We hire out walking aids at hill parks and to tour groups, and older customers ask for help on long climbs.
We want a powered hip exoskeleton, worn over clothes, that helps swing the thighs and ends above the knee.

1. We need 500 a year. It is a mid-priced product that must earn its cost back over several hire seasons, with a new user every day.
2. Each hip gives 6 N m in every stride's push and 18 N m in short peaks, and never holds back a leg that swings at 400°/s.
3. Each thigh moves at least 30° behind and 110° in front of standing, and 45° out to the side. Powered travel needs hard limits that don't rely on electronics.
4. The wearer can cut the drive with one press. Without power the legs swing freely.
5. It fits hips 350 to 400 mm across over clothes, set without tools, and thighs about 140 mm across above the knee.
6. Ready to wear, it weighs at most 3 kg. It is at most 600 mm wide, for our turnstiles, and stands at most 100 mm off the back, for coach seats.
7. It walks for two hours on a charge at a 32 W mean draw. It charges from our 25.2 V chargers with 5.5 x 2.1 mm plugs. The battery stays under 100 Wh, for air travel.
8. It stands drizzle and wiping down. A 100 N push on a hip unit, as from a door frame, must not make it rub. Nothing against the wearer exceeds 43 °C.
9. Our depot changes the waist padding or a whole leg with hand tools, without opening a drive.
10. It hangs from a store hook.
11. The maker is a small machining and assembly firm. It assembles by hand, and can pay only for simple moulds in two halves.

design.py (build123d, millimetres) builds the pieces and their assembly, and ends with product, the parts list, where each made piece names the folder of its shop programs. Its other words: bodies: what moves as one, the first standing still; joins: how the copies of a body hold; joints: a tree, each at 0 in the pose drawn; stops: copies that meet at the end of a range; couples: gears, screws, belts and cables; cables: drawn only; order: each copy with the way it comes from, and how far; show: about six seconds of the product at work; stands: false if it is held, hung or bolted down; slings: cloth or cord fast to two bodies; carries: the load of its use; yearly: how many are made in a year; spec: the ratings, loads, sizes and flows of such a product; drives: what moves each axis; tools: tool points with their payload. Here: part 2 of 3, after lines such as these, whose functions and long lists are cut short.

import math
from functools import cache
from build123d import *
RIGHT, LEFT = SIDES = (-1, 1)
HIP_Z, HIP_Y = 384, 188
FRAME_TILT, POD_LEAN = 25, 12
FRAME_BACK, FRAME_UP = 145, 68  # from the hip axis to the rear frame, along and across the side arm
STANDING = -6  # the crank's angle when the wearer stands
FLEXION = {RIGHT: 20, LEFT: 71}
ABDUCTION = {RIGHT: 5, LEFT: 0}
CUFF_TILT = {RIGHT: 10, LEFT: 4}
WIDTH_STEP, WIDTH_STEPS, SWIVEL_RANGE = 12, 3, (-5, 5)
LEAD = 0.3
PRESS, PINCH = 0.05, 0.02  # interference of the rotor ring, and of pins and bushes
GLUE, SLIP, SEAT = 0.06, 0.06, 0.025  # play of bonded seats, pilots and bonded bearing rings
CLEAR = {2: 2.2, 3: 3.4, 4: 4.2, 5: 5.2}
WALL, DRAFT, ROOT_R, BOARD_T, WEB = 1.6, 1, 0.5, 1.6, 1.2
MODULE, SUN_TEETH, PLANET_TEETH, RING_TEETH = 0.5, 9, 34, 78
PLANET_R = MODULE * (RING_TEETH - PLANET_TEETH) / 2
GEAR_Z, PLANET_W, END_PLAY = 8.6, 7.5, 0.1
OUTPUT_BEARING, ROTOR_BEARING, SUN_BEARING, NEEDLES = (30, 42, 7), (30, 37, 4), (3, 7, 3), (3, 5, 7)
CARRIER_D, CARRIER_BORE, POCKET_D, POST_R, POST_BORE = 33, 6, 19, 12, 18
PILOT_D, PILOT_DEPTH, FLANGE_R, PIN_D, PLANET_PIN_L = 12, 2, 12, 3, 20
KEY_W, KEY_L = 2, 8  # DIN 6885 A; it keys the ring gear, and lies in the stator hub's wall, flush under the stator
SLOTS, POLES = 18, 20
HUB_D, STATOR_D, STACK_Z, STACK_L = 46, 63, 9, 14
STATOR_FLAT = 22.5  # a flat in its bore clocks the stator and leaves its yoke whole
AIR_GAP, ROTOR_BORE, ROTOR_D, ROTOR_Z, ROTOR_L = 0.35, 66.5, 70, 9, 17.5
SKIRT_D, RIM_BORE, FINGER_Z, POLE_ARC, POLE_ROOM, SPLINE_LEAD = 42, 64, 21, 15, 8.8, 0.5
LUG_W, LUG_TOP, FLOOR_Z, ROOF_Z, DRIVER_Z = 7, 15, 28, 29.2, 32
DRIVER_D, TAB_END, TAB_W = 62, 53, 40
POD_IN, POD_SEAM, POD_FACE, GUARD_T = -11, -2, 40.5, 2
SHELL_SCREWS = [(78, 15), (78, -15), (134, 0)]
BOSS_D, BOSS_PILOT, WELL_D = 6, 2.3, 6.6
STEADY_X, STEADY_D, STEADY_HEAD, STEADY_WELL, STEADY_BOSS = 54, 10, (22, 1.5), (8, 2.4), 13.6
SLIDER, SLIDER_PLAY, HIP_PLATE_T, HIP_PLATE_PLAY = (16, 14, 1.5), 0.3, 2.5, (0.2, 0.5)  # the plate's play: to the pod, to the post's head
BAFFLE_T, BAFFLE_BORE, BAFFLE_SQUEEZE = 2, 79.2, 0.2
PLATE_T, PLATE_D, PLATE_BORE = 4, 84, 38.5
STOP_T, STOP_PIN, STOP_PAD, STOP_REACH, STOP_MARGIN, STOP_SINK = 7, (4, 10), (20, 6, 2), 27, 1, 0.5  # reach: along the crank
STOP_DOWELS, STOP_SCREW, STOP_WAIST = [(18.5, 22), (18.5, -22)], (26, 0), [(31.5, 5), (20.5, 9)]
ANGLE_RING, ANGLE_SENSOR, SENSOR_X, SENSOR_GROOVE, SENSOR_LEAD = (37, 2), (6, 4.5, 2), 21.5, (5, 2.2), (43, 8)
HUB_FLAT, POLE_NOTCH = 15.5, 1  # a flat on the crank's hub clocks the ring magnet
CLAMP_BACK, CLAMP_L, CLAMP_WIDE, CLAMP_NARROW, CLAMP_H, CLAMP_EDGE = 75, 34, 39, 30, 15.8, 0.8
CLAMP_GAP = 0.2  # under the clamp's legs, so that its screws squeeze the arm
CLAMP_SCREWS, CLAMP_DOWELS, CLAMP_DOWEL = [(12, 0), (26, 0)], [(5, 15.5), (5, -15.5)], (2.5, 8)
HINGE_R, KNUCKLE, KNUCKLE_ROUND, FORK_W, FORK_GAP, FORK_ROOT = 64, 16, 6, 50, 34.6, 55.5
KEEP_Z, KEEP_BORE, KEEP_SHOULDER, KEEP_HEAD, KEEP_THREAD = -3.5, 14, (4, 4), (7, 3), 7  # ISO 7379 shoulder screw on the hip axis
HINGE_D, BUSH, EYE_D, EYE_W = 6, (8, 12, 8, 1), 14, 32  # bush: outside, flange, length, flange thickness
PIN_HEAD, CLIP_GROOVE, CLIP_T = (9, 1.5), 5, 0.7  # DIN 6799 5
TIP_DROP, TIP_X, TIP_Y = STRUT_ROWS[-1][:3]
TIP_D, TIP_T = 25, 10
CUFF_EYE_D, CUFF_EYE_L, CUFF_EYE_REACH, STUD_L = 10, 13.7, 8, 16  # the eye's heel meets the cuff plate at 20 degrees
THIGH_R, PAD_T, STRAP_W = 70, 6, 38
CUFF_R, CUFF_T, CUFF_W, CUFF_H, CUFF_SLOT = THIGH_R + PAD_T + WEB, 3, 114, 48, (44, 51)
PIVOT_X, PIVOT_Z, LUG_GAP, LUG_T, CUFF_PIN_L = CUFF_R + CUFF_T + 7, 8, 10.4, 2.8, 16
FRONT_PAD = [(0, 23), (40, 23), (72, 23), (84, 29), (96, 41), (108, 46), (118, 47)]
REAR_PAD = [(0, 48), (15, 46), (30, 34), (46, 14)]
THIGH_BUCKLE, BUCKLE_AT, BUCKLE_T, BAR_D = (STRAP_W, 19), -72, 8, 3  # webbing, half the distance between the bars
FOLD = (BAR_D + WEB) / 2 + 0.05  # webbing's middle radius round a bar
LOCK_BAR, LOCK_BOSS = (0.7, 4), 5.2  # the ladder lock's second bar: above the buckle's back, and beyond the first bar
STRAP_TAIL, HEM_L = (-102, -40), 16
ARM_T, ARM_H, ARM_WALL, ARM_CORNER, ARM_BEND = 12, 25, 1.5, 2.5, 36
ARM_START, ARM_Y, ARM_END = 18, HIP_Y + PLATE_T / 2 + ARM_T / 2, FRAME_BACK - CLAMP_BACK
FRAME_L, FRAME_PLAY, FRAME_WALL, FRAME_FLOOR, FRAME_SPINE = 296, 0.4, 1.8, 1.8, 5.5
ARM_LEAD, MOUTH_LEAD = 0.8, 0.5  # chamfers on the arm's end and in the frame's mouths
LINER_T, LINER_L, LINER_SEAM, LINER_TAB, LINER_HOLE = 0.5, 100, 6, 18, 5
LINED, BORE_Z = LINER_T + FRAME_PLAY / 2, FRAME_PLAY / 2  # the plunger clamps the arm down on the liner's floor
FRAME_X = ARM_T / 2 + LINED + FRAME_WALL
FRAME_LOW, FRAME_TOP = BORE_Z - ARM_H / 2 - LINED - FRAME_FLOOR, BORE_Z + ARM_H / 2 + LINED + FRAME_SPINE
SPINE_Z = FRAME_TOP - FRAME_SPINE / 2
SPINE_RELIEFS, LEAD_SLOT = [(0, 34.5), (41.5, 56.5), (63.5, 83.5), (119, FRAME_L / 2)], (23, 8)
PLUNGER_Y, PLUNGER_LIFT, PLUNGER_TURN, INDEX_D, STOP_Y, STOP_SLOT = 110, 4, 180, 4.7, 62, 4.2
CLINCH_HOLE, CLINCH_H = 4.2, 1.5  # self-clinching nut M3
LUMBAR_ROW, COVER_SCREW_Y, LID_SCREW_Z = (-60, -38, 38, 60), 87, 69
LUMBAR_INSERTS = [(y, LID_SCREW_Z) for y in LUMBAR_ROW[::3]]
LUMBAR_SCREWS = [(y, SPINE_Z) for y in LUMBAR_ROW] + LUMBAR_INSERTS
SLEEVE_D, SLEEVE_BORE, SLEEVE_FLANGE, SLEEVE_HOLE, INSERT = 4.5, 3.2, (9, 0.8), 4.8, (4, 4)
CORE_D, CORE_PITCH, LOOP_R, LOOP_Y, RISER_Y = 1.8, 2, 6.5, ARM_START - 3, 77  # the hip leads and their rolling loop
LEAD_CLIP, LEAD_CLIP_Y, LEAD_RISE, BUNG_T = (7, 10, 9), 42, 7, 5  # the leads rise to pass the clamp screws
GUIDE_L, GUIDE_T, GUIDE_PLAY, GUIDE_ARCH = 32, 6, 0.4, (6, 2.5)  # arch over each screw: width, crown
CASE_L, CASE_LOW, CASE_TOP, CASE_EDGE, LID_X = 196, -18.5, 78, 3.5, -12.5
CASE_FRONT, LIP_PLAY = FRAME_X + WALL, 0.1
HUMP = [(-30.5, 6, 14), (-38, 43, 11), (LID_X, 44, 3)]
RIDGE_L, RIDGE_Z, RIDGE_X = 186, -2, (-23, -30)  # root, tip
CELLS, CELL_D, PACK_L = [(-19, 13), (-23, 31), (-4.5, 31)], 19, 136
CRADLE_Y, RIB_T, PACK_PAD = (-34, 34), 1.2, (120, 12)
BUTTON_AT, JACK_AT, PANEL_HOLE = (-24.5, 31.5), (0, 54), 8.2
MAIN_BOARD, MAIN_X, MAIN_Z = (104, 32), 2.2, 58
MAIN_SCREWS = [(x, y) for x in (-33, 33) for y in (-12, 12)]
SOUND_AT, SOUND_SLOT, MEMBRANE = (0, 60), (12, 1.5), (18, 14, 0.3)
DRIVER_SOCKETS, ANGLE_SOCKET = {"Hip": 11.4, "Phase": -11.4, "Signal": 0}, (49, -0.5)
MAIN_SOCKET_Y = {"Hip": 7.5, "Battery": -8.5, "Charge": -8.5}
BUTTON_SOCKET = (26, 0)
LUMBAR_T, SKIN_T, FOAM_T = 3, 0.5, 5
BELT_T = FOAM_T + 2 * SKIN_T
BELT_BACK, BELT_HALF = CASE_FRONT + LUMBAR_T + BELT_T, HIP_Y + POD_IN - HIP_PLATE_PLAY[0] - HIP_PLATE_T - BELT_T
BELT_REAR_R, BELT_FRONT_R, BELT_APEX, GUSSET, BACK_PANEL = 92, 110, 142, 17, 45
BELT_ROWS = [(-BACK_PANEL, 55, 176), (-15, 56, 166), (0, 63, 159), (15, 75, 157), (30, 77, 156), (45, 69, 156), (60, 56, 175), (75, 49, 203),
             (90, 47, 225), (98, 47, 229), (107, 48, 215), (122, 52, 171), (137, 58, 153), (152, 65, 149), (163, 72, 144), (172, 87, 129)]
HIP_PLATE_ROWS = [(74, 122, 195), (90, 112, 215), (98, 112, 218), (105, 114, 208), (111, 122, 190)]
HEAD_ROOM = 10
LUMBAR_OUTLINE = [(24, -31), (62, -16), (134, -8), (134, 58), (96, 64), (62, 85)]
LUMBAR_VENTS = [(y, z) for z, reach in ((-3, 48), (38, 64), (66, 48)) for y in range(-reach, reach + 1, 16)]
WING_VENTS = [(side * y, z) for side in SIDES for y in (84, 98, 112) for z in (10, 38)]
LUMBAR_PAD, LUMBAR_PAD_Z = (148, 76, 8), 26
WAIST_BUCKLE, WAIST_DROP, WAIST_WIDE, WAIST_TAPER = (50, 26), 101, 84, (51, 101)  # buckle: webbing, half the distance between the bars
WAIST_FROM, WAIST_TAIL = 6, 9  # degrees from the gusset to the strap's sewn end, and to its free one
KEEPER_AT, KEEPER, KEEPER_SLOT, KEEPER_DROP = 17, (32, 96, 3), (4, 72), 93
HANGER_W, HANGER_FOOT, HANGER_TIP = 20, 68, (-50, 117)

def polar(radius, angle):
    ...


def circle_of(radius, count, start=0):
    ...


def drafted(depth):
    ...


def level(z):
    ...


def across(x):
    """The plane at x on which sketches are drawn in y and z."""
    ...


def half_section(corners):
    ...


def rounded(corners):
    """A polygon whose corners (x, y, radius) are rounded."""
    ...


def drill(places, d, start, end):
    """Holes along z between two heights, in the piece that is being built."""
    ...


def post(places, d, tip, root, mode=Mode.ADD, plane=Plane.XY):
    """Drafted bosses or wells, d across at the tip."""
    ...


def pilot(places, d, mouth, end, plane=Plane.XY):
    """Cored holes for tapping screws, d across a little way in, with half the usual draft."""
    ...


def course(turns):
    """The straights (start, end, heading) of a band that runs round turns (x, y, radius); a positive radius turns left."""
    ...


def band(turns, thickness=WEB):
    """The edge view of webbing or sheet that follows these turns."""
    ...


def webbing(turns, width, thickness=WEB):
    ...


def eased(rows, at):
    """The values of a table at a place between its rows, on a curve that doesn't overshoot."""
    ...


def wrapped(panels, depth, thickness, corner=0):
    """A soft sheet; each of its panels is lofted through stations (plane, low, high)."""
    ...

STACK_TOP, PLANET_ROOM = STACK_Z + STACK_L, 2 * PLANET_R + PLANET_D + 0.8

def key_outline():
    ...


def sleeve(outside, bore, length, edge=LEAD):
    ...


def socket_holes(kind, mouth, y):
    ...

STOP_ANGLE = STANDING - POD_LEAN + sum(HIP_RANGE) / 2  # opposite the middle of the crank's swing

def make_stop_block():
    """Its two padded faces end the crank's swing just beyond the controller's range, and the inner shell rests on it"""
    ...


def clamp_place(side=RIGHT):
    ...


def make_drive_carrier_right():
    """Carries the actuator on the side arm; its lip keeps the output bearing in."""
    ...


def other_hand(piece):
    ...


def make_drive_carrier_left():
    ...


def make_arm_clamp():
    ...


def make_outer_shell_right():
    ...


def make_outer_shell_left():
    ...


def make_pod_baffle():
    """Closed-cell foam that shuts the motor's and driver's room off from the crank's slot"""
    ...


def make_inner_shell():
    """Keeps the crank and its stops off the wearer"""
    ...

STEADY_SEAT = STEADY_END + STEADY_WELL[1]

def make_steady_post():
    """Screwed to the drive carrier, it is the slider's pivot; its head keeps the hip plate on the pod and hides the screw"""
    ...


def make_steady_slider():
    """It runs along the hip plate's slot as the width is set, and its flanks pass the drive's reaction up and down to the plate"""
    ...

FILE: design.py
def cuff_plate_moulding():
    with BuildPart() as plate:
        Cylinder(CUFF_R + CUFF_T, 2 * CUFF_H, rotation=(0, 0, 180))
        Cylinder(CUFF_R, 2 * CUFF_H, rotation=(0, 0, 180), mode=Mode.SUBTRACT)
        with BuildSketch([level(way * (STRAP_W / 2 + 2.7)) for way in SIDES]):  # rails that leave the strap room over the pad
            Circle(CUFF_R + 1)
            Circle(CUFF_R - WEB, mode=Mode.SUBTRACT)
            Rectangle(3 * CUFF_R, CUFF_W - 30, mode=Mode.INTERSECT)
        extrude(amount=0.9, both=True)
        with BuildSketch(across(CUFF_R - 28)):
            RectangleRounded(CUFF_W, CUFF_H + 1, 5)
        extrude(amount=40, taper=DRAFT, mode=Mode.INTERSECT)
        with BuildSketch(across(CUFF_R - 6)), Locations([(way * sum(CUFF_SLOT) / 2, 0) for way in SIDES]):
            RectangleRounded(CUFF_SLOT[1] - CUFF_SLOT[0] + 0.4, STRAP_W + 2.4, 1)
        extrude(amount=-20, taper=DRAFT, mode=Mode.SUBTRACT)
        add(cuff_lugs())
    return plate.part


def cuff_lugs():
    root, tip = CUFF_R + 1, PIVOT_X + 4.5
    with BuildPart() as lugs:
        with BuildSketch(Plane.XZ):
            add(rounded([(root, PIVOT_Z - 9, 0), (tip, PIVOT_Z - 3.5, 4), (tip, PIVOT_Z + 3.5, 4), (root, PIVOT_Z + 9, 0)]))
        extrude(amount=LUG_GAP, both=True)
        with BuildSketch(across(root)), Locations([(way * (LUG_GAP + LUG_T) / 2, PIVOT_Z) for way in SIDES]):
            Rectangle(LUG_T + 0.2, CUFF_H)
        extrude(amount=tip - root + 1, taper=DRAFT * 0.6, mode=Mode.INTERSECT)
    return lugs.part


def make_cuff_plate():
    with BuildPart() as plate:
        add(cuff_plate_moulding())
        with Locations((PIVOT_X, 0, PIVOT_Z)):
            Cylinder(PIN_D / 2 + 0.05, 2 * CUFF_PIN_L, rotation=(90, 0, 0), mode=Mode.SUBTRACT)
    return plate.part


def thigh_pad(rows, steps, corner):
    stations = []
    for k in range(-steps, steps + 1):
        angle = rows[-1][0] * k / steps
        half, = eased(rows, abs(angle))
        stations.append((Plane(polar(THIGH_R, angle), x_dir=polar(1, angle), z_dir=polar(1, angle - 90)), -half, half))
    return wrapped([stations], 0, PAD_T, corner)


def make_front_pad():
    return thigh_pad(FRONT_PAD, 20, 4)


def make_rear_pad():
    return thigh_pad(REAR_PAD, 8, 12)


BAR_ANGLE = math.degrees(math.asin(CUFF_SLOT[1] / (CUFF_R + CUFF_T)))
BAR_R, STRAP_R = CUFF_R + FOLD - WEB / 2, CUFF_R - WEB / 2
BUCKLE_PLACE = Rot(0, 0, BUCKLE_AT) * Pos(THIGH_R + PAD_T, 0, 0) * Rot(180, 0, 0)
SOCKET_BAR, TONGUE_BAR = [(BUCKLE_PLACE * Pos(BUCKLE_T / 2, way * THIGH_BUCKLE[1])).position for way in SIDES]
TONGUE_LOCK = (BUCKLE_PLACE * Pos(LOCK_BAR[0], THIGH_BUCKLE[1] + LOCK_BAR[1])).position
LAYER = WEB + 0.05


def laddered(bar, lock):
    """The turns of webbing in a ladder lock: the loaded run bends round the lock bar on its way to the first bar, and pinches the tail that comes back beneath it."""
    return [(lock.X, lock.Y, -FOLD - LAYER), (bar.X, bar.Y, -FOLD), (lock.X, lock.Y, FOLD)]


TAIL_TURNS = [(0, 0, -STRAP_R - LAYER), (*STRAP_TAIL, -FOLD)]
(_, TAIL_END, TAIL_WAY), = course(TAIL_TURNS)
HEM_END = TAIL_END - polar(HEM_L, TAIL_WAY) + polar(LAYER, TAIL_WAY - 90)
THIGH_TURNS = [(*polar(STRAP_R + LAYER + 0.1, 92), 0), (0, 0, -STRAP_R - LAYER), (*polar(BAR_R, BAR_ANGLE + 7), -FOLD), (*polar(BAR_R, BAR_ANGLE), -FOLD),
               (0, 0, STRAP_R), *laddered(TONGUE_BAR, TONGUE_LOCK), *TAIL_TURNS, (HEM_END.X, HEM_END.Y, 0)]
LOOP_START = Vector(polar(BAR_R, -BAR_ANGLE))
LOOP_L = (SOCKET_BAR - LOOP_START).length
LOOP_TURNS = [(3, FOLD, 0), (LOOP_L, 0, -FOLD), (0, LAYER / 2, -FOLD - LAYER / 2), (LOOP_L - 2, FOLD + LAYER, 0)]


def make_thigh_strap():
    """Sewn round the plate's inner bar, led behind the thigh and through the buckle's ladder lock; its tail is then hemmed, so that it can't slip out."""
    return webbing(THIGH_TURNS, STRAP_W)


def make_buckle_loop():
    return webbing(LOOP_TURNS, STRAP_W)


# ---------------------------------------------------------------- waist frame and rear case
INDEX_HOLES = [(0, WIDTH_STEP * k - PLUNGER_Y) for k in range(WIDTH_STEPS + 1)]
TRAVEL = WIDTH_STEP * WIDTH_STEPS


def make_side_arm():
    with BuildPart() as arm:
        with BuildLine():
            FilletPolyline((0, -ARM_START), (0, -ARM_Y), (ARM_END, -ARM_Y), radius=ARM_BEND)
        with BuildSketch(Plane.XZ.offset(ARM_START)):
            RectangleRounded(ARM_T, ARM_H, ARM_CORNER)
            RectangleRounded(ARM_T - 2 * ARM_WALL, ARM_H - 2 * ARM_WALL, ARM_CORNER - ARM_WALL, mode=Mode.SUBTRACT)
        sweep()
        chamfer(arm.faces().sort_by(Axis.Y)[-1].outer_wire().edges(), ARM_LEAD)
        drill(INDEX_HOLES, INDEX_D, -ARM_H, ARM_H)  # through both walls, so that one arm serves either side
        with BuildSketch(across(0)), Locations((TRAVEL / 2 - STOP_Y, 0)):
            SlotOverall(TRAVEL + 3.1, STOP_SLOT)
        extrude(amount=-ARM_T, mode=Mode.SUBTRACT)
        with Locations([(ARM_END - x, -ARM_Y, 0) for x, _ in CLAMP_SCREWS]):
            Cylinder(CLEAR[4] / 2, 2 * ARM_T, rotation=(90, 0, 0), mode=Mode.SUBTRACT)
    return arm.part


def bung_outline():
    with BuildSketch() as outline:
        RectangleRounded(ARM_T - 2 * ARM_WALL + 0.4, ARM_H - 2 * ARM_WALL + 0.8, ARM_CORNER - ARM_WALL)
    return outline.sketch


def lead_slit(middle):
    """Open at the top, for three leads that lie one above the other about this height."""
    with BuildSketch() as slit, Locations((0, middle + ARM_H / 2 - 1.5 * CORE_PITCH)):
        SlotOverall(ARM_H, CORE_PITCH, rotation=90)
    return slit.sketch


def make_arm_grommet():
    """Squeezed into a side arm's rear end, its slit grips the hip leads level with the frame's slot"""
    with BuildPart() as bung:
        extrude(bung_outline(), BUNG_T)
        extrude(lead_slit(0), BUNG_T, mode=Mode.SUBTRACT)
    return bung.part


def make_lead_guide():
    """Pushed flush into a side arm's front end with the hip leads in its groove, it bridges both clamp screws; the arm's wall shuts the groove"""
    width, crown = GUIDE_ARCH
    with BuildPart() as guide:
        extrude(bung_outline(), -BUNG_T)
        with BuildSketch():
            RectangleRounded(GUIDE_T, ARM_H - 2 * ARM_WALL - GUIDE_PLAY, ARM_CORNER - ARM_WALL)
        extrude(amount=-GUIDE_L)
        chamfer(guide.edges().group_by(Axis.Z)[0], 0.5)
        extrude(lead_slit(LEAD_RISE), -GUIDE_L, mode=Mode.SUBTRACT)
        with BuildSketch(across(0)), Locations([(crown - ARM_H / 2, -x) for x, _ in CLAMP_SCREWS]):
            RectangleRounded(ARM_H, width, 2)
        extrude(amount=GUIDE_T, both=True, mode=Mode.SUBTRACT)
    return guide.part


LINER_R, LINER_X, TAB_R = ARM_CORNER + LINED - LINER_T / 2, ARM_T / 2 + LINED - LINER_T / 2, MOUTH_LEAD + LINER_T / 2
LINER_CORNERS = [(u * (ARM_T / 2 - ARM_CORNER), v * (ARM_H / 2 - ARM_CORNER), LINER_R) for u, v in ((-1, 1), (-1, -1), (1, -1), (1, 1))]
LINER_TOP, LINER_Y = LINER_CORNERS[0][1] + LINER_R, (FRAME_L - LINER_L) / 2 - MOUTH_LEAD
LINER_TURNS = [(-LINER_SEAM / 2, LINER_TOP, 0), *LINER_CORNERS, (LINER_SEAM / 2, LINER_TOP, 0)]
TAB_TURNS = [(LINER_X, 0, 0), (LINER_X + TAB_R, LINER_L / 2, -TAB_R), (FRAME_X, LINER_L / 2 + TAB_R, 0)]


def make_slide_liner():
    """Lines the frame round each arm, open on top for the plunger. Its two flanges lie on the frame's end and lead the arm in; the stop screw keeps it from coming out"""
    with BuildPart() as liner:
        add(webbing(LINER_TURNS, LINER_L, LINER_T))
        with PolarLocations(0, 2):
            add(Plane.XZ * webbing(TAB_TURNS, LINER_TAB, LINER_T))
        with BuildSketch(across(0)), Locations((-BORE_Z, STOP_Y - LINER_Y)):
            Circle(LINER_HOLE / 2)
        extrude(amount=ARM_T, both=True, mode=Mode.SUBTRACT)  # through both walls, so that one liner serves either side
    return liner.part


def frame_section():
    with BuildSketch() as section:
        add(rounded([(-FRAME_X, FRAME_LOW, 2.5), (FRAME_X, FRAME_LOW, 2.5), (FRAME_X, FRAME_TOP, 0.8), (-FRAME_X, FRAME_TOP, 0.8)]))
        with Locations((0, BORE_Z)):
            RectangleRounded(ARM_T + 2 * LINED, ARM_H + 2 * LINED, ARM_CORNER + LINED, mode=Mode.SUBTRACT)
    return section.sketch


def lead_slots():
    """One for each hip's rolling loop; the wall between them carries the torque from one arm to the other."""
    with BuildSketch(across(0)) as slots, Locations([(side * (LOOP_Y - LOOP_R + TRAVEL / 4), 0) for side in SIDES]):
        SlotOverall(*LEAD_SLOT)
    return slots.sketch


def make_rear_frame():
    """An extruded and drawn sleeve for both arms, its spine left thick at the threads and where it shuts the case's ends; the hip leads' plugs pass its slots lying flat."""
    with BuildPart() as frame:
        extrude(Plane.XZ * frame_section(), FRAME_L / 2, both=True)
        chamfer([edge for end in frame.faces().filter_by(Axis.Y) for edge in end.inner_wires()[0].edges()], MOUTH_LEAD)
        with BuildSketch(level(FRAME_TOP)):
            for start, end in SPINE_RELIEFS:
                with Locations([(0, side * (start + end) / 2) for side in SIDES]):
                    Rectangle(4 * FRAME_X, end - start)
        extrude(amount=FRAME_FLOOR - FRAME_SPINE, mode=Mode.SUBTRACT)
        drill([(0, side * PLUNGER_Y) for side in SIDES], 8, 0, FRAME_TOP)
        with BuildSketch(across(0)), Locations([(y, SPINE_Z) for y in (*LUMBAR_ROW, COVER_SCREW_Y, -COVER_SCREW_Y)]):
            Circle(1.5)
        extrude(amount=FRAME_X, both=True, mode=Mode.SUBTRACT)
        with BuildSketch(across(0)), Locations([(side * STOP_Y, 0) for side in SIDES]):
            Circle(CLINCH_HOLE / 2)
        extrude(amount=-FRAME_X, mode=Mode.SUBTRACT)
        extrude(lead_slots(), -FRAME_X, mode=Mode.SUBTRACT)
        chamfer(frame.edges(Select.LAST).group_by(Axis.X)[0], LEAD)
    return frame.part


def case_body(way, inset):
    """The case's base (1) or cover (-1) as a solid, so far inside its skin; it runs on past the seam."""
    seam, past, top_radius = -FRAME_X, 2.5 + inset, CASE_EDGE + 0.5
    far = [(CASE_FRONT, CASE_LOW, top_radius), (CASE_FRONT, CASE_TOP, top_radius)] if way > 0 else [(-15, CASE_LOW, 8), *HUMP, (LID_X, CASE_TOP, top_radius)]
    corners = [(seam - way * 9, CASE_LOW, 0), *far, (seam - way * 9, CASE_TOP, 0)]
    lean = {CASE_LOW: 1, CASE_TOP: -1}
    profile = rounded([(x, z + lean.get(z, 0) * drafted(way * (x - seam)), r) for x, z, r in corners])
    with BuildPart() as body:
        with BuildSketch(Plane.XZ):
            add(profile)
            if inset:
                offset(amount=-inset)
        extrude(amount=CASE_L, both=True)
        with BuildSketch(across(seam - way * past)):
            Rectangle(CASE_L - 2 * inset + 2 * drafted(past), 3 * CASE_TOP)
        extrude(amount=way * 40, taper=DRAFT, mode=Mode.INTERSECT)
        ends = body.faces().sort_by(Axis.Y)
        fillet([e for face in (ends[0], ends[-1]) for e in face.edges() if way * (e.center().X - seam) > 0.1 - past], CASE_EDGE - inset)
    return body.part


LID_SCREWS = [(side * COVER_SCREW_Y, LID_SCREW_Z) for side in SIDES]
COVER_SCREWS = [(side * COVER_SCREW_Y, SPINE_Z) for side in SIDES]
BOARD_BOSSES = [(-x, MAIN_Z + y) for x, y in MAIN_SCREWS]


def frame_notch():
    with BuildPart() as notch:
        with BuildSketch(across(-FRAME_X - 2)), Locations((0, (FRAME_LOW + FRAME_TOP) / 2)):
            Rectangle(2 * FRAME_L, FRAME_TOP - FRAME_LOW + 0.9)
        extrude(amount=2 * FRAME_X + 2, taper=DRAFT)
    return notch.part


def case_lip(play):
    """The base's lip, which sheds rain at the seam, or with play the cover's rebate for it"""
    inset = WALL / 2 - play
    with BuildPart() as lip:
        with BuildSketch(across(-FRAME_X)), Locations((0, (CASE_LOW + CASE_TOP) / 2)):
            RectangleRounded(CASE_L - 2 * inset, CASE_TOP - CASE_LOW - 2 * inset, CASE_EDGE - inset)
        extrude(amount=-1 - play)
    return lip.part


def case_base_moulding():
    with BuildPart() as base:
        add(case_body(1, 0))
        split(bisect_by=across(-FRAME_X))
        add(case_lip(0))
        add(case_body(1, WALL), mode=Mode.SUBTRACT)
        add(frame_notch(), mode=Mode.SUBTRACT)
        for places, d, hole, tip in ((LID_SCREWS, BOSS_D - 0.4, BOSS_PILOT, LID_X + WALL), (BOARD_BOSSES, 4.6, 1.75, MAIN_X)):
            post(places, d, tip, FRAME_X, plane=Plane.YZ)
            fillet([e for e in base.edges(Select.LAST).filter_by(GeomType.CIRCLE) if e.is_closed and abs(e.arc_center.X - FRAME_X) < 0.01], ROOT_R)
            pilot(places, hole, tip, FRAME_X, Plane.YZ)
        post(LUMBAR_INSERTS, 2 * INSERT[0] - 0.5, FRAME_X - INSERT[1], FRAME_X, plane=Plane.YZ)
        fillet([e for e in base.edges(Select.LAST).filter_by(GeomType.CIRCLE) if e.is_closed and abs(e.arc_center.X - FRAME_X) < 0.01], ROOT_R)
        with BuildSketch(across(FRAME_X)), Locations(LUMBAR_INSERTS):
            Circle(INSERT[0] / 2)
        extrude(amount=-INSERT[1], mode=Mode.SUBTRACT)
        with BuildSketch(across(FRAME_X)), Locations(LUMBAR_SCREWS):
            Circle(SLEEVE_HOLE / 2)
        extrude(amount=WALL, mode=Mode.SUBTRACT)
    return base.part


def make_case_base():
    with BuildPart() as base:
        add(case_base_moulding())
        with Locations((JACK_AT[0], CASE_L / 2, JACK_AT[1])):
            Cylinder(PANEL_HOLE / 2, 4 * WALL, rotation=(90, 0, 0), mode=Mode.SUBTRACT)
    return base.part


def case_cover_moulding():
    with BuildPart() as inside:
        with BuildSketch(across(-40)), Locations([(y, CELLS[0][1] + 13) for y in (*CRADLE_Y, -PACK_L / 2 - 1.2, PACK_L / 2 + 1.2)]):
            Rectangle(RIB_T + 0.5, 48)
        extrude(amount=22, taper=DRAFT * 0.6)  # ribs that cradle the battery and stop its ends
        with BuildSketch(Plane.XZ), Locations(CELLS):
            Circle(CELL_D / 2 + 0.02)
            Rectangle(CELL_D, CELL_D + 0.04, align=(Align.MIN, Align.CENTER))
        extrude(amount=PACK_L / 2, both=True, mode=Mode.SUBTRACT)
        with Locations((CELLS[1][0] - 1, 0, CELLS[1][1])):
            Box(CELL_D, PACK_L, 4 * CELL_D, align=(Align.MIN, Align.CENTER, Align.CENTER), mode=Mode.SUBTRACT)
        post(COVER_SCREWS, WELL_D + 3, -FRAME_X, -40, plane=Plane.YZ)
    with BuildPart() as room:
        add(case_body(-1, WALL))
        add(inside.part, mode=Mode.SUBTRACT)
    with BuildPart() as rebate:
        add(case_lip(LIP_PLAY))
        Box(CASE_L, CASE_L - 6, 2 * (SPINE_Z + WELL_D), align=(Align.CENTER, Align.CENTER, Align.MIN), mode=Mode.SUBTRACT)  # clear of the screws' wells
    with BuildPart() as cover:
        add(case_body(-1, 0))
        split(bisect_by=across(-FRAME_X), keep=Keep.BOTTOM)
        with BuildSketch(across(RIDGE_X[0])), Locations((0, RIDGE_Z)):  # a drip ridge under the battery's hump
            SlotOverall(RIDGE_L, RIB_T)
        extrude(amount=RIDGE_X[1] - RIDGE_X[0], taper=DRAFT)
        add(room.part, mode=Mode.SUBTRACT)
        add(rebate.part, mode=Mode.SUBTRACT)
        post(COVER_SCREWS, WELL_D, -FRAME_X - WALL, -40, Mode.SUBTRACT, Plane.YZ)
        with BuildSketch(across(-FRAME_X)):
            with Locations(COVER_SCREWS + LID_SCREWS):
                Circle(CLEAR[3] / 2)
            with Locations(SOUND_AT), GridLocations(0, 3.5, 1, 3):
                SlotOverall(*SOUND_SLOT)
        extrude(amount=LID_X + FRAME_X, mode=Mode.SUBTRACT)
    return cover.part


def make_case_cover():
    with BuildPart() as cover:
        add(case_cover_moulding())
        with Locations([(BUTTON_AT[0], side * CASE_L / 2, BUTTON_AT[1]) for side in SIDES]):
            Cylinder(PANEL_HOLE / 2, 3 * WALL, rotation=(90, 0, 0), mode=Mode.SUBTRACT)
    return cover.part


def main_outline():
    with BuildSketch() as outline:
        RectangleRounded(*MAIN_BOARD, 1.5)
    return outline.sketch


def make_main_board():
    with BuildPart() as board:
        extrude(main_outline(), BOARD_T)
        drill(MAIN_SCREWS, 2.7, 0, BOARD_T)
        for kind, way in (("Hip", 1), ("Hip", -1), ("Battery", 1), ("Charge", -1)):
            socket_holes(kind, way * MAIN_BOARD[0] / 2, MAIN_SOCKET_Y[kind])
    return board.part


# ---------------------------------------------------------------- belt
BELT_SIDE_X, BACK_HALF, FRONT_HALF = BELT_BACK + BELT_REAR_R, BELT_HALF - BELT_REAR_R, BELT_HALF - BELT_FRONT_R
BELT_FRONT = Pos(BELT_SIDE_X, 0, BELT_APEX) * Rot(0, -GUSSET, 0)
STEADY_AT = Vector(FRAME_BACK, -FRAME_UP) + polar(STEADY_X, 90 + FRAME_TILT + POD_LEAN)  # the steady post, in x and z
STEADY_SLOT = STEADY_AT + (TRAVEL / 2, 0)  # a wider frame takes up as much belt as the arm slides out


def belt_station(side, angle, rows=BELT_ROWS, gusset=GUSSET):
    """The belt's cross plane: over the flat back, round the rear corner, through the hip gusset and round to the front."""
    if angle <= 90:
        place = Pos(BELT_SIDE_X, side * BACK_HALF * min(1, 1 + angle / BACK_PANEL), BELT_APEX) * Rot(0, 0, 180 - side * max(angle, 0)) * Pos(BELT_REAR_R, 0)
    else:
        place = (Pos(BELT_SIDE_X, side * FRONT_HALF, BELT_APEX) * Rot(0, -min(angle - 90, gusset), 0)
                 * Rot(0, 0, side * (90 - max(angle - 90 - gusset, 0))) * Pos(BELT_FRONT_R, 0))
    top, bottom = eased(rows, angle)
    return Plane(place * Rot(90, 0, 0)), -bottom, -top


def belt_wing(side):
    seams = [(0, 90, 24), (90, 90 + GUSSET, 6), (90 + GUSSET, BELT_ROWS[-1][0], 26)]
    return [[belt_station(side, a + (b - a) * k / steps) for k in range(steps + 1)] for a, b, steps in seams]


def steady_window(side):
    """The way of a steady post's head, which lies sunk in it; its rear end stands square to the belt's curve."""
    with BuildPart() as window:
        for depth in (-BELT_T, 2 * BELT_T):
            flare = depth * (BELT_SIDE_X - STEADY_AT.X + STEADY_HEAD[0] / 2) / BELT_REAR_R
            with BuildSketch(Plane.XZ.offset(-side * (BELT_HALF + depth))), Locations(STEADY_SLOT - (flare / 2, 0)):
                SlotCenterToCenter(TRAVEL + flare, STEADY_HEAD[0] + 2)
        loft(ruled=True)
    return window.part


def belt_layer(depth, thickness):
    wing = {side: belt_wing(side) for side in SIDES}
    back = [belt_station(math.copysign(1, k), BACK_PANEL * (abs(k) / 4 - 1)) for k in range(-4, 5)]
    with BuildPart() as layer:
        add(wrapped([*(panel[::-1] for panel in wing[RIGHT][::-1]), back, *wing[LEFT]], depth, thickness))
        with BuildSketch(across(BELT_BACK + 1)), Locations(LUMBAR_SCREWS):  # the way to the lumbar screws
            Circle(HEAD_ROOM / 2)
        extrude(amount=-2 * BELT_T, mode=Mode.SUBTRACT)
        add([steady_window(side) for side in SIDES], mode=Mode.SUBTRACT)
    return layer.part


def make_belt_lining():
    return belt_layer(0, SKIN_T)


def make_belt_pad():
    return belt_layer(SKIN_T, FOAM_T)


def make_belt_cover():
    return belt_layer(SKIN_T + FOAM_T, SKIN_T)


@cache
def make_hip_plate_right():
    """Stitched through the belt round its rim and its slot, it spreads the drive's reaction over the hip; only its rear edge is curved"""
    rear, front = HIP_PLATE_ROWS[0][0], HIP_PLATE_ROWS[-1][0]
    panels = [[belt_station(RIGHT, a + (b - a) * k / 6, HIP_PLATE_ROWS, front - 90) for k in range(7)] for a, b in ((rear, 90), (90, front))]
    with BuildPart() as plate:
        add(wrapped(panels, BELT_T, HIP_PLATE_T, 8))
        with BuildSketch(Plane.XZ), Locations(STEADY_SLOT):
            RectangleRounded(TRAVEL + SLIDER[0] + SLIDER_PLAY, SLIDER[1] + SLIDER_PLAY, SLIDER[2])
        extrude(amount=HIP_Y, mode=Mode.SUBTRACT)
    return plate.part


def make_hip_plate_left():
    return other_hand(make_hip_plate_right())


LUMBAR_R = BELT_REAR_R + BELT_T + LUMBAR_T / 2
LUMBAR_END = Vector(BELT_SIDE_X, BACK_HALF) + polar(LUMBAR_R + 0.2, 135)
LUMBAR_TURNS = [(LUMBAR_END.X, LUMBAR_END.Y, 0), (BELT_SIDE_X, BACK_HALF, LUMBAR_R), (BELT_SIDE_X, -BACK_HALF, LUMBAR_R), (LUMBAR_END.X, -LUMBAR_END.Y, 0)]

def make_lumbar_plate():
    with BuildPart() as form:
        extrude(band(LUMBAR_TURNS, LUMBAR_T), BELT_APEX, both=True)
        with BuildSketch(across(0)):
            add(rounded([(y, z, 18) for y, z in LUMBAR_OUTLINE] + [(-y, z, 18) for y, z in LUMBAR_OUTLINE[::-1]]))
            with Locations(LUMBAR_VENTS + WING_VENTS):
                SlotOverall(22, 7, rotation=90, mode=Mode.SUBTRACT)
        extrude(amount=BELT_SIDE_X, mode=Mode.INTERSECT)
    with BuildPart() as plate:
        thicken([face for face in form.faces() if face.normal_at().X > 0.7], -LUMBAR_T)
        with BuildSketch(across(0)), Locations(LUMBAR_SCREWS):
            Circle(SLEEVE_HOLE / 2)
        extrude(amount=BELT_BACK, mode=Mode.SUBTRACT)
    return plate.part


SLEEVE_OUTSIDE = [(SLEEVE_D, -LUMBAR_T - WALL), (SLEEVE_D, 0), (SLEEVE_FLANGE[0], 0), SLEEVE_FLANGE]


def make_lumbar_sleeve():
    """Takes a lumbar screw's preload from metal to metal; its flange holds the plate"""
    with BuildPart() as collar:
        revolve(half_section(SLEEVE_OUTSIDE + [(SLEEVE_BORE, SLEEVE_FLANGE[1]), (SLEEVE_BORE, -LUMBAR_T - WALL)]))
    return collar.part


def make_lumbar_pad():
    with BuildPart() as pad:
        with BuildSketch():
            RectangleRounded(*LUMBAR_PAD[:2], 22)
            with Locations([(y, 0) for y in (0, *LUMBAR_ROW)]):  # vents, through which a key reaches the lumbar screws
                SlotOverall(48, HEAD_ROOM, rotation=90, mode=Mode.SUBTRACT)
        extrude(amount=LUMBAR_PAD[2])
    return pad.part


WAIST_R = BELT_FRONT_R + BELT_T + WEB / 2
WAIST_START = Vector(0, -FRONT_HALF) + polar(WAIST_R + 0.03, WAIST_FROM - 90)
WAIST_END = Vector(0, -FRONT_HALF) + polar(WAIST_R + LAYER + 0.03, WAIST_TAIL - 90)
WAIST_LOCK = Vector(WAIST_R + LAYER + FOLD, -WAIST_BUCKLE[1] - LOCK_BAR[1])
WAIST_BUCKLE_X = WAIST_LOCK.X - LOCK_BAR[0]
WAIST_TURNS = [(WAIST_START.X, WAIST_START.Y, 0), (0, -FRONT_HALF, WAIST_R), *laddered(Vector(WAIST_BUCKLE_X + BUCKLE_T / 2, -WAIST_BUCKLE[1]), WAIST_LOCK),
               (0, -FRONT_HALF, -WAIST_R - LAYER), (WAIST_END.X, WAIST_END.Y, 0)]


def make_waist_strap():
    """Led round the buckle's bar and back under its lock bar; the long tail lets the belt out for the widest frame setting."""
    edge = [(0, WAIST_WIDE / 2), (WAIST_TAPER[0], WAIST_WIDE / 2), (WAIST_TAPER[1], WAIST_BUCKLE[0] / 2), (2 * WAIST_R, WAIST_BUCKLE[0] / 2)]
    with BuildPart() as strap:
        extrude(band(WAIST_TURNS[:3]), WAIST_WIDE, both=True)
        with BuildSketch(Plane.XZ):
            Polygon([(x, -z) for x, z in edge] + edge[::-1], align=None)
        extrude(amount=HIP_Y, mode=Mode.INTERSECT)
        add(webbing(WAIST_TURNS, WAIST_BUCKLE[0]))
    return strap.part


KEEPER_R = WAIST_R + WEB / 2


def make_belt_keeper():
    """A bridge, sewn on by its feet, under which the waist strap's tail is tucked."""
    with BuildPart() as keeper:
        Cylinder(KEEPER_R + KEEPER[2], 2 * KEEPER[1], rotation=(0, 0, 180))
        Cylinder(KEEPER_R, 2 * KEEPER[1], rotation=(0, 0, 180), mode=Mode.SUBTRACT)
        with Locations((0, 0, KEEPER_DROP - WAIST_DROP)):
            Cylinder(KEEPER_R + LAYER, WAIST_BUCKLE[0] + 4, rotation=(0, 0, 180), mode=Mode.SUBTRACT)
        with BuildSketch(across(0)):
            RectangleRounded(*KEEPER[:2], 6)
            SlotOverall(*KEEPER_SLOT[::-1], rotation=90, mode=Mode.SUBTRACT)
        extrude(amount=2 * KEEPER_R, mode=Mode.INTERSECT)
    return keeper.part


BELT_TOP = BELT_APEX - BELT_ROWS[0][1]
HANGER_X, HANGER_R, HANGER_KNEE = BELT_BACK + WEB / 2, 4.5, 12
HANGER_BENDS = [(HANGER_X - HANGER_R, BELT_TOP, HANGER_R), (LID_X + 2, BELT_TOP + HANGER_R + HANGER_KNEE, -HANGER_KNEE)]
HANGER_TURNS = [(HANGER_X, HANGER_FOOT, 0), *HANGER_BENDS, (*HANGER_TIP, -5), *[(x, z, -r - LAYER) for x, z, r in HANGER_BENDS[::-1]], (HANGER_X + LAYER, HANGER_FOOT, 0)]


def make_hanger_loop():
    return webbing(HANGER_TURNS, HANGER_W)


PACK_PAD_T = 5  # squeezed by a third against the battery


def make_battery_pad():
    with BuildPart() as pad:
        with BuildSketch():
            RectangleRounded(*PACK_PAD, 2)
        extrude(amount=PACK_PAD_T)
    return pad.part


# ---------------------------------------------------------------- bought parts
TOOTH_W, COIL_R, COIL_W, END_TURN = 4, (25.2, 30), 8.4, 1.7


def make_stator_core():
    with BuildPart() as core:
        with BuildSketch(mode=Mode.PRIVATE) as bore:
            Circle(HUB_D / 2)
            split(bisect_by=across(-STATOR_FLAT))
        with BuildSketch(level(STACK_Z)):
            Circle(STATOR_D / 2)
            Circle(COIL_R[1] + 0.3, mode=Mode.SUBTRACT)
            with PolarLocations(STATOR_D / 2, SLOTS, 180 / SLOTS):
                Rectangle(4, 2, mode=Mode.SUBTRACT)
            Circle(COIL_R[0] - 0.2)
            with PolarLocations(sum(COIL_R) / 2, SLOTS):
                Rectangle(6.4, TOOTH_W)
            add(bore.sketch, mode=Mode.SUBTRACT)
        extrude(amount=STACK_L)
    return core.part


def make_stator_winding():
    with BuildPart() as coil:
        with BuildSketch(across(COIL_R[0])), Locations((0, STACK_Z + STACK_L / 2)):
            RectangleRounded(COIL_W, STACK_L + 2 * END_TURN, 2.4)
            Rectangle(TOOTH_W, STACK_L, mode=Mode.SUBTRACT)
        extrude(amount=COIL_R[1] - COIL_R[0])
    with BuildPart() as winding:
        with BuildSketch(level(STACK_Z - END_TURN - 1)):  # the ring of connections between the coils
            Circle(COIL_R[1] - 1)
            Circle(COIL_R[0] + 1, mode=Mode.SUBTRACT)
        extrude(amount=1.3)
        with PolarLocations(0, SLOTS):
            add(coil.part)
    return winding.part


def make_rotor_magnet():
    with BuildPart() as magnet:
        revolve(half_section([(STATOR_D + 2 * AIR_GAP, STACK_Z), (ROTOR_BORE - GLUE, STACK_Z), (ROTOR_BORE - GLUE, STACK_TOP), (STATOR_D + 2 * AIR_GAP, STACK_TOP)]), revolution_arc=POLE_ARC)
    return magnet.part


NORTH = -90 - STOP_ANGLE  # from the flat: the poles stand square to the sensor in the middle of the hip's range


def make_angle_magnet():
    """Poled across, with a notch at its north pole; the left hip's lies the other way up. The sensor reads the sine of the angle from mid-swing."""
    with BuildPart() as magnet:
        with BuildSketch(mode=Mode.PRIVATE) as bore:
            Circle((CARRIER_D + GLUE) / 2)
            split(bisect_by=across(HUB_FLAT + GLUE / 2), keep=Keep.BOTTOM)
        with BuildSketch():
            Circle(ANGLE_RING[0] / 2)
            add(bore.sketch, mode=Mode.SUBTRACT)
            with Locations(polar(ANGLE_RING[0] / 2, NORTH)):
                Circle(POLE_NOTCH / 2, mode=Mode.SUBTRACT)
        extrude(amount=ANGLE_RING[1] / 2, both=True)
    return magnet.part


def make_inner_ring(bore, outside, width):
    with BuildPart() as ring:
        revolve(half_section(sleeve(bore + 0.32 * (outside - bore), bore, width, 0.1)))
    return ring.part


def make_outer_ring(bore, outside, width):
    seal, land = bore + 0.32 * (outside - bore) + 0.1, outside - 0.3 * (outside - bore)
    with BuildPart() as ring:
        revolve(half_section([(outside, 0, 0.15), (outside, width, 0.15), (land, width), (land, width - 0.3), (seal, width - 0.3), (seal, 0.3), (land, 0.3), (land, 0)]))
    return ring.part


def make_needle_cage():
    with BuildPart() as cage:
        revolve(half_section(sleeve(NEEDLES[1] - 0.02, NEEDLES[0] + 0.03, NEEDLES[2], 0.1)))
    return cage.part


def make_dowel(d, length):
    with BuildPart() as dowel:
        revolve(half_section([(0, 0), (d, 0, 0.2), (d, length, 0.2), (0, length)]))
    return dowel.part


def make_grooved_pin():
    """The grooves in its middle third throw up ridges that grip the eye."""
    third = CUFF_PIN_L / 3
    with BuildPart() as pin:
        add(make_dowel(PIN_D, CUFF_PIN_L))
        revolve(half_section([(0, third), (PIN_D + PRESS, third, 0.1), (PIN_D + PRESS, 2 * third, 0.1), (0, 2 * third)]))
    return pin.part


def make_shoulder_screw():
    (d, length), (head_d, head_t) = KEEP_SHOULDER, KEEP_HEAD
    with BuildPart() as screw:
        revolve(half_section([(0, -KEEP_THREAD), (3, -KEEP_THREAD, LEAD), (3, 0), (d, 0), (d, length), (head_d, length), (head_d, length + head_t, LEAD), (0, length + head_t)]))
        with BuildSketch(level(length + head_t)):
            RegularPolygon(1, 6, major_radius=False)
        extrude(amount=-2, mode=Mode.SUBTRACT)
    return screw.part


def make_key():
    with BuildPart() as key:
        extrude(key_outline(), KEY_W)
    return key.part


def make_washer(bore, outside, thickness):
    with BuildPart() as washer:
        Cylinder(outside / 2, thickness, align=(Align.CENTER, Align.CENTER, Align.MIN))
        drill([(0, 0)], bore, 0, thickness)
    return washer.part


def make_insert():
    with BuildPart() as insert:
        Cylinder(INSERT[0] / 2, INSERT[1], align=(Align.CENTER, Align.CENTER, Align.MAX))
        drill([(0, 0)], 3, -INSERT[1], 0)
    return insert.part


def make_tile(length, width, thickness):
    with BuildPart() as tile:
        with BuildSketch():
            RectangleRounded(length, width, width / 6)
        extrude(amount=thickness)
    return tile.part


def make_lead_clip():
    with BuildPart() as clip:
        with Locations((0, 0, 1.5 * CORE_PITCH)):
            Box(*LEAD_CLIP, align=(Align.MAX, Align.CENTER, Align.MAX))
        with Locations((FRAME_X - 2 * LOOP_R, 0)):
            Box(CORE_D, LEAD_CLIP[1], 3 * CORE_PITCH, mode=Mode.SUBTRACT)
    return clip.part


def make_bush():
    d, flange, length, lip = BUSH
    with BuildPart() as bush:
        revolve(half_section([(HINGE_D + 0.02, lip), (flange, lip), (flange, 0), (d, 0), (d, lip - length, LEAD), (HINGE_D + 0.02, lip - length)]))
    return bush.part


def make_screw(head, d, length):
    """A "cap", "button", "sunk", "pan" or "tapping" screw."""
    outline = {"cap": [(d, 0), (1.9 * d, 0), (1.9 * d, d, 0.1 * d)], "button": [(d, 0), (1.9 * d, 0), (1.9 * d, 0.1 * d), (1.55 * d, 0.35 * d), (0.85 * d, 0.55 * d)],
               "sunk": [(d, -0.62 * d), (2.24 * d, 0)]}.get(head, [(d, 0), (1.9 * d, 0), (1.9 * d, 0.45 * d), (1.25 * d, 0.8 * d)])
    point = [(0.2 * d, -length), (d, 0.8 * d - length)] if head == "tapping" else [(d, -length, 0.12 * d)]
    top = outline[-1][1]
    with BuildPart() as screw:
        revolve(half_section([(0, -length), *point, *outline, (0, top)]))
        with BuildSketch(level(top)):
            if head in ("pan", "tapping"):
                Rectangle(d, 0.22 * d)
                Rectangle(0.22 * d, d)
            else:
                RegularPolygon(0.33 * d, 6, major_radius=False)
        extrude(amount=-0.4 * d, mode=Mode.SUBTRACT)
    return screw.part


def make_nut(d, flats, height):
    with BuildPart() as nut:
        with BuildSketch():
            RegularPolygon(flats / 2, 6, major_radius=False, rotation=30)
            Circle(d / 2, mode=Mode.SUBTRACT)
        extrude(amount=height)
    return nut.part


def make_clinch_nut():
    with BuildPart() as nut:
        revolve(half_section([(3, -0.9), (CLINCH_HOLE, -0.9), (CLINCH_HOLE, 0), (6.3, 0), (6.3, CLINCH_H), (3, CLINCH_H)]))
    return nut.part


def make_dome_nut():
    with BuildPart() as nut:
        Cylinder(3.8, 10, align=(Align.CENTER, Align.CENTER, Align.MIN))
        fillet(nut.edges().sort_by(Axis.Z)[-1], 3.5)
        add(make_nut(5, 8, 4))
        drill([(0, 0)], 5, 0, 6)
    return nut.part


def make_clip():
    with BuildPart() as clip:
        with BuildSketch():
            Circle(5.5)
            Circle(CLIP_GROOVE / 2, mode=Mode.SUBTRACT)
            Rectangle(6, 4.1, align=(Align.MIN, Align.CENTER), mode=Mode.SUBTRACT)
        extrude(amount=CLIP_T)
    return clip.part


PLUNGER_NOSE = ARM_H / 2 - FRAME_TOP


def make_plunger_body():
    """Once the pin is in its hole, the hand wheel screws the nose down on the arm and takes up the slide's play."""
    with BuildPart() as body:
        revolve(half_section([(4.05, PLUNGER_NOSE), (5.8, PLUNGER_NOSE), (5.8, -5), (8, -5, 0.4), (8, 3), (20, 3, 0.5), (20, 8, 0.5), (4.05, 8)]))
        drill(circle_of(11.5, 8), 5, 3, 8)
    return body.part


def make_plunger_knob():
    tip = PLUNGER_NOSE - ARM_WALL - 1
    with BuildPart() as knob:
        revolve(half_section([(0, tip), (4, tip, 0.4), (4, 8), (10, 8), (10, 11), (15, 13), (15, 16, 1), (0, 16)]))
    return knob.part


def make_battery():
    with BuildPart() as pack:
        with BuildSketch(Plane.XZ):
            with Locations(CELLS):
                Circle(CELL_D / 2)
            Polygon(CELLS[::-1], align=None)
        extrude(amount=PACK_L / 2, both=True)
    return pack.part


def make_button():
    with BuildPart() as button:
        revolve(half_section([(0, -16), (6, -16), (6, -10), (8, -10), (8, 0), (10, 0), (10, 1, 0.4), (7, 1), (7, 1.8, 0.4), (0, 1.8)]))
    return button.part


def make_jack():
    with BuildPart() as jack:
        revolve(half_section([(0, -13), (6.5, -13), (6.5, -8), (8, -8), (8, 0), (10, 0), (10, 2), (5.6, 2), (5.6, -7), (2, -7), (2, 1), (0, 1)]))
    return jack.part


def plug_nose(width, height, play):
    """One cut corner keys the plug."""
    with BuildSketch(across(0)) as nose:
        with Locations((0, height / 2)):
            Rectangle(width - 1.2 - play, height - 1.2 - play)
        chamfer(nose.vertices().group_by(Axis.Y)[-1].sort_by(Axis.X)[0], height / 4)
    return nose.sketch


def make_socket(length, width, height, _):
    """It lies on the board, its mouth at the origin toward +x."""
    with BuildPart() as socket:
        Box(length, width, height, align=(Align.MAX, Align.CENTER, Align.MIN))
        extrude(plug_nose(width, height, 0), -0.6 * length, mode=Mode.SUBTRACT)
    return socket.part


def make_plug(length, width, height, grip):
    with BuildPart() as plug:
        with Locations((0, 0, height / 2)):
            Box(grip, width - 0.4, height - 0.4, align=(Align.MIN, Align.CENTER, Align.CENTER))
        extrude(plug_nose(width, height, 0.04), -0.55 * length)
    return plug.part


def buckle_end(width, reach, locks, way, start):
    """A buckle's body from start outward, ending in two cheeks and the bar for the webbing; an adjustable end has a lock bar too."""
    lock = LOCK_BAR[1] if locks else 0
    with BuildPart() as end:
        with BuildSketch(across(0)), Locations((way * (reach + lock + 3 + start) / 2, 0)):
            RectangleRounded(reach + lock + 3 - start, width + 8, 2.5)
        extrude(amount=BUCKLE_T)
        chamfer(end.edges().filter_by(Plane.YZ), 1)
        if locks:
            with Locations((LOCK_BAR[0], way * (reach + lock), 0)):
                Cylinder(LOCK_BOSS / 2, width + 5)
        with Locations((BUCKLE_T / 2, way * (reach + lock / 2), 0)):
            Box(2 * BUCKLE_T, 10 + lock, width + 1.2, mode=Mode.SUBTRACT)
        with Locations((BUCKLE_T / 2, way * reach, 0)):
            Cylinder(BAR_D / 2, width + 3)
        if locks:
            with Locations((LOCK_BAR[0], way * (reach + lock), 0)):
                Cylinder(BAR_D / 2, width + 3)
    return end.part


def make_buckle_socket(width, reach, locks):
    mouth = reach - 10
    with BuildPart() as socket:
        add(buckle_end(width, reach, locks, -1, -mouth))
        with Locations((BUCKLE_T / 2, 0, 0)):
            Box(BUCKLE_T - 3, 2 * mouth + 6, width + 3, mode=Mode.SUBTRACT)
            with Locations([(0, -mouth / 3, way * (width / 2 + 3)) for way in SIDES]):  # windows for the fingers
                Box(BUCKLE_T, mouth + 2, 8, mode=Mode.SUBTRACT)
    return socket.part


def make_buckle_tongue(width, reach):
    mouth = reach - 10
    with BuildPart() as tongue:
        add(buckle_end(width, reach, True, 1, mouth))
        with BuildSketch(across(BUCKLE_T / 2)):
            with GridLocations(0, width / 2 - 1, 1, 3):
                Rectangle(2 * mouth + 2, 3.5)
            with Locations([(-mouth / 3, way * (width / 2 + 1.5)) for way in SIDES]):
                RectangleRounded(mouth + 1.8, 4.5, 1.5)
        extrude(amount=(BUCKLE_T - 3.1) / 2, both=True)
    return tongue.part


# ---------------------------------------------------------------- places
FRAME = Pos(0, 0, HIP_Z) * Rot(0, FRAME_TILT, 0) * Pos(-FRAME_BACK, 0, FRAME_UP)
MAIN = FRAME * Plane((MAIN_X, 0, MAIN_Z), x_dir=(0, -1, 0), z_dir=(-1, 0, 0)).location
FORWARD, BACKWARD, OVER = Rot(0, 90, 0), Rot(0, -90, 0), Rot(180, 0, 0)
HANDED = {RIGHT: Location(), LEFT: OVER}
POD = {s: Plane((0, s * HIP_Y, HIP_Z), x_dir=(-math.sin(math.radians(POD_LEAN)), 0, math.cos(math.radians(POD_LEAN))), z_dir=(0, s, 0)).location for s in SIDES}
SWING = {s: -s * (STANDING + FLEXION[s] - POD_LEAN) for s in SIDES}
OUTPUT = {s: POD[s] * Rot(0, 0, SWING[s]) for s in SIDES}
ROTOR = {s: OUTPUT[s] * Rot(0, 0, (180 + SWING[s] * RING_TEETH) / SUN_TEETH) for s in SIDES}
PLANET_PLACES = [OUTPUT[s] * Rot(0, 0, a) * Pos(PLANET_R, 0, GEAR_Z + END_PLAY) * Rot(0, 0, -SWING[s] * RING_TEETH / PLANET_TEETH) for s in SIDES for a in (0, 120, 240)]
CLAMP = {s: POD[s] * clamp_place(s) * Pos(0, 0, PLATE_T / 2) for s in SIDES}
STOP = {s: POD[s] * Rot(0, 0, -s * STOP_ANGLE) * Pos(0, 0, -PLATE_T / 2) for s in SIDES}
HINGE = {s: Pos(0, s * HIP_Y, HIP_Z) * Rot(0, -STANDING - FLEXION[s], 0) * Pos(0, 0, -HINGE_R) for s in SIDES}
STRUT = {s: HINGE[s] * Rot(s * ABDUCTION[s], 0, 0) for s in SIDES}
EYE = {s: STRUT[s] * Pos(TIP_X - TIP_T / 2, -s * TIP_Y, -TIP_DROP) for s in SIDES}
PIVOT = {s: EYE[s] * Pos(-CUFF_EYE_REACH, 0, 0) for s in SIDES}
CUFF = {s: PIVOT[s] * Rot(0, CUFF_TILT[s], 0) * Pos(-PIVOT_X, 0, -PIVOT_Z) for s in SIDES}
WAIST = FRAME * BELT_FRONT * Pos(0, 0, -WAIST_DROP)


def on_case_end(side, x, z):
    lean = math.copysign(DRAFT, x + FRAME_X)
    return FRAME * Pos(x, side * (CASE_L / 2 - drafted(abs(x + FRAME_X))), z) * Rot(0, 0, -side * lean) * Rot(-side * 90, 0, 0)


def under_driver(side, kind):
    return POD[side] * Pos(TAB_END, DRIVER_SOCKETS[kind], DRIVER_Z) * OVER


def on_main(side, x, y):
    return MAIN * Pos(-side * x, y, BOARD_T) * Rot(0, 0, 90 + 90 * side)


BUTTONS, JACK = [on_case_end(s, *BUTTON_AT) for s in SIDES], on_case_end(LEFT, *JACK_AT)
SOCKETS = {"Hip": [under_driver(s, "Hip") for s in SIDES] + [on_main(s, MAIN_BOARD[0] / 2, MAIN_SOCKET_Y["Hip"]) for s in SIDES],
           "Phase": [under_driver(s, "Phase") for s in SIDES],
           "Signal": [place for s in SIDES for place in (under_driver(s, "Signal"), POD[s] * Pos(*ANGLE_SOCKET, DRIVER_Z + BOARD_T))] + [on_main(s, *BUTTON_SOCKET) for s in SIDES],
           "Battery": [on_main(RIGHT, MAIN_BOARD[0] / 2, MAIN_SOCKET_Y["Battery"])],
           "Charge": [on_main(LEFT, MAIN_BOARD[0] / 2, MAIN_SOCKET_Y["Charge"])]}


def pair(places, piece, *within):
    """A copy for each side, or several at places within that side's."""
    return [places[s] * place * piece for s in SIDES for place in within or [Location()]]


def at_each(places, piece):
    return [place * piece for place in places]


def spots(places, z, turn=Location()):
    return [Pos(x, y, z) * turn for x, y in places]


if __name__ == "__main__":
    assembly = Compound(children=[
        FRAME * make_rear_frame(),  # Rear frame-1
        FRAME * make_case_base(),  # Case base-1
        FRAME * make_case_cover(),  # Case cover-1
        FRAME * make_lumbar_plate(),  # Lumbar plate-1
        *at_each([FRAME * Pos(CASE_FRONT + LUMBAR_T, y, z) * FORWARD for y, z in LUMBAR_SCREWS], make_lumbar_sleeve()),  # Lumbar sleeve
        *at_each([FRAME * Pos(FRAME_X - INSERT[1], y, z) * BACKWARD for y, z in LUMBAR_INSERTS], make_insert()),  # Lumbar insert
        FRAME * across(LID_X + WALL).location * Pos(*SOUND_AT) * make_tile(*MEMBRANE),  # Sound membrane-1
        *at_each([FRAME * Pos(CASE_FRONT + LUMBAR_T + SLEEVE_FLANGE[1], y, z) * FORWARD for y, z in LUMBAR_SCREWS]
                 + [FRAME * Pos(-FRAME_X - WALL, y, z) * BACKWARD for y, z in COVER_SCREWS], make_screw("button", 3, 10)),  # Frame screw
        *at_each([FRAME * Pos(-FRAME_X, s * STOP_Y, 0) * BACKWARD for s in SIDES], make_clinch_nut()),  # Stop nut
        *at_each([FRAME * Pos(-FRAME_X - CLINCH_H, s * STOP_Y, 0) * BACKWARD for s in SIDES], make_screw("button", 3, 6)),  # Stop screw
        *at_each([FRAME * Pos(0, s * LINER_Y, BORE_Z) * Rot(0, 0, 90 + 90 * s) * Rot(90, 0, 0) for s in SIDES], make_slide_liner()),  # Slide liner
        *at_each([FRAME * Pos(-FRAME_X, s * LEAD_CLIP_Y) for s in SIDES], make_lead_clip()),  # Lead clip
        *at_each([FRAME * Pos(0, s * PLUNGER_Y, FRAME_TOP) for s in SIDES], make_plunger_body()),  # Plunger body
        *at_each([FRAME * Pos(0, s * PLUNGER_Y, FRAME_TOP) for s in SIDES], make_plunger_knob()),  # Plunger knob
        FRAME * make_battery(),  # Battery-1
        FRAME * across(FRAME_X - PACK_PAD_T).location * Pos(0, CELLS[2][1]) * make_battery_pad(),  # Battery pad-1
        MAIN * make_main_board(),  # Main board-1
        *at_each([MAIN * p for p in spots(MAIN_SCREWS, BOARD_T)], make_screw("tapping", 2.2, 6.5)),  # Board screw
        BUTTONS[0] * make_button(),  # Power button-1
        BUTTONS[1] * make_button(),  # Mode button-1
        *at_each([p * Pos(0, 0, -WALL - 2) for p in BUTTONS], make_nut(8, 10, 2)),  # Button nut
        JACK * make_jack(),  # Charge jack-1
        JACK * Pos(0, 0, -WALL - 4) * make_nut(8, 13, 4),  # Jack nut-1
        FRAME * make_belt_cover(),  # Belt cover-1
        FRAME * make_belt_pad(),  # Belt pad-1
        FRAME * make_belt_lining(),  # Belt lining-1
        FRAME * make_hip_plate_right(),  # Hip plate right-1
        FRAME * make_hip_plate_left(),  # Hip plate left-1
        FRAME * across(BELT_BACK).location * Pos(0, LUMBAR_PAD_Z) * make_lumbar_pad(),  # Lumbar pad-1
        FRAME * Rot(90, 0, 0) * make_hanger_loop(),  # Hanger loop-1
        *at_each([WAIST * HANDED[s] for s in SIDES], make_waist_strap()),  # Waist strap
        *at_each([FRAME * BELT_FRONT * Pos(0, s * FRONT_HALF, -KEEPER_DROP) * Rot(0, 0, s * (90 - KEEPER_AT)) for s in SIDES], make_belt_keeper()),  # Belt keeper
        WAIST * Pos(WAIST_BUCKLE_X, 0) * make_buckle_socket(*WAIST_BUCKLE, locks=True),  # Waist buckle-1
        WAIST * Pos(WAIST_BUCKLE_X, 0) * make_buckle_tongue(*WAIST_BUCKLE),  # Waist buckle tongue-1
        *at_each([FRAME * HANDED[s] for s in SIDES], make_side_arm()),  # Side arm
        *at_each([FRAME * Pos(0, s * (ARM_START + BUNG_T / 2) + BUNG_T / 2) * Rot(90, 0, 0) for s in SIDES], make_arm_grommet()),  # Arm grommet
        *at_each([FRAME * Pos(0, s * ARM_Y) * across(ARM_END).location for s in SIDES], make_lead_guide()),  # Lead guide
        *pair(CLAMP, make_arm_clamp(), Pos(0, 0, CLAMP_GAP)),  # Arm clamp
        *pair(CLAMP, make_screw("button", 4, 20), *spots(CLAMP_SCREWS, CLAMP_GAP + CLAMP_H)),  # Clamp screw
        *pair(CLAMP, make_dowel(*CLAMP_DOWEL), *spots(CLAMP_DOWELS, -PLATE_T)),  # Clamp dowel
        POD[RIGHT] * make_drive_carrier_right(),  # Drive carrier right-1
        POD[LEFT] * make_drive_carrier_left(),  # Drive carrier left-1
        POD[RIGHT] * make_outer_shell_right(),  # Outer shell right-1
        POD[LEFT] * make_outer_shell_left(),  # Outer shell left-1
        *pair(POD, make_inner_shell()),  # Inner shell
        *at_each([POD[s] * p for s in SIDES for p in spots(SHELL_SCREWS, POD_SEAM - GUARD_T, OVER)]
                 + [FRAME * Pos(LID_X, y, z) * BACKWARD for y, z in LID_SCREWS], make_screw("tapping", 2.9, 13)),  # Shell screw
        *at_each([POD[s] * Pos(0, 0, (PLATE_T + BAFFLE_T) / 2) * HANDED[s] * Pos(0, 0, -BAFFLE_T / 2) for s in SIDES], make_pod_baffle()),  # Pod baffle
        *at_each([FRAME * Pos(STEADY_AT.X, s * (HIP_Y + POD_IN - HIP_PLATE_PLAY[0]), STEADY_AT.Y) * Rot(s * 90, 0, 0) for s in SIDES], make_steady_slider()),  # Steady slider
        *pair(POD, make_steady_post(), Pos(STEADY_X, 0)),  # Steady post
        *pair(POD, make_screw("button", 4, 16), Pos(STEADY_X, 0, STEADY_SEAT) * OVER),  # Steady screw
        *pair(POD, make_tile(*ANGLE_SENSOR), Pos(SENSOR_X + ANGLE_SENSOR[0] / 2, 0, SENSOR_GROOVE[1] - PLATE_T / 2) * OVER),  # Angle sensor
        *pair(STOP, make_stop_block()),  # Stop block
        *pair(STOP, make_dowel(*STOP_PIN), *spots(STOP_DOWELS, PLATE_T - STOP_PIN[1])),  # Stop dowel
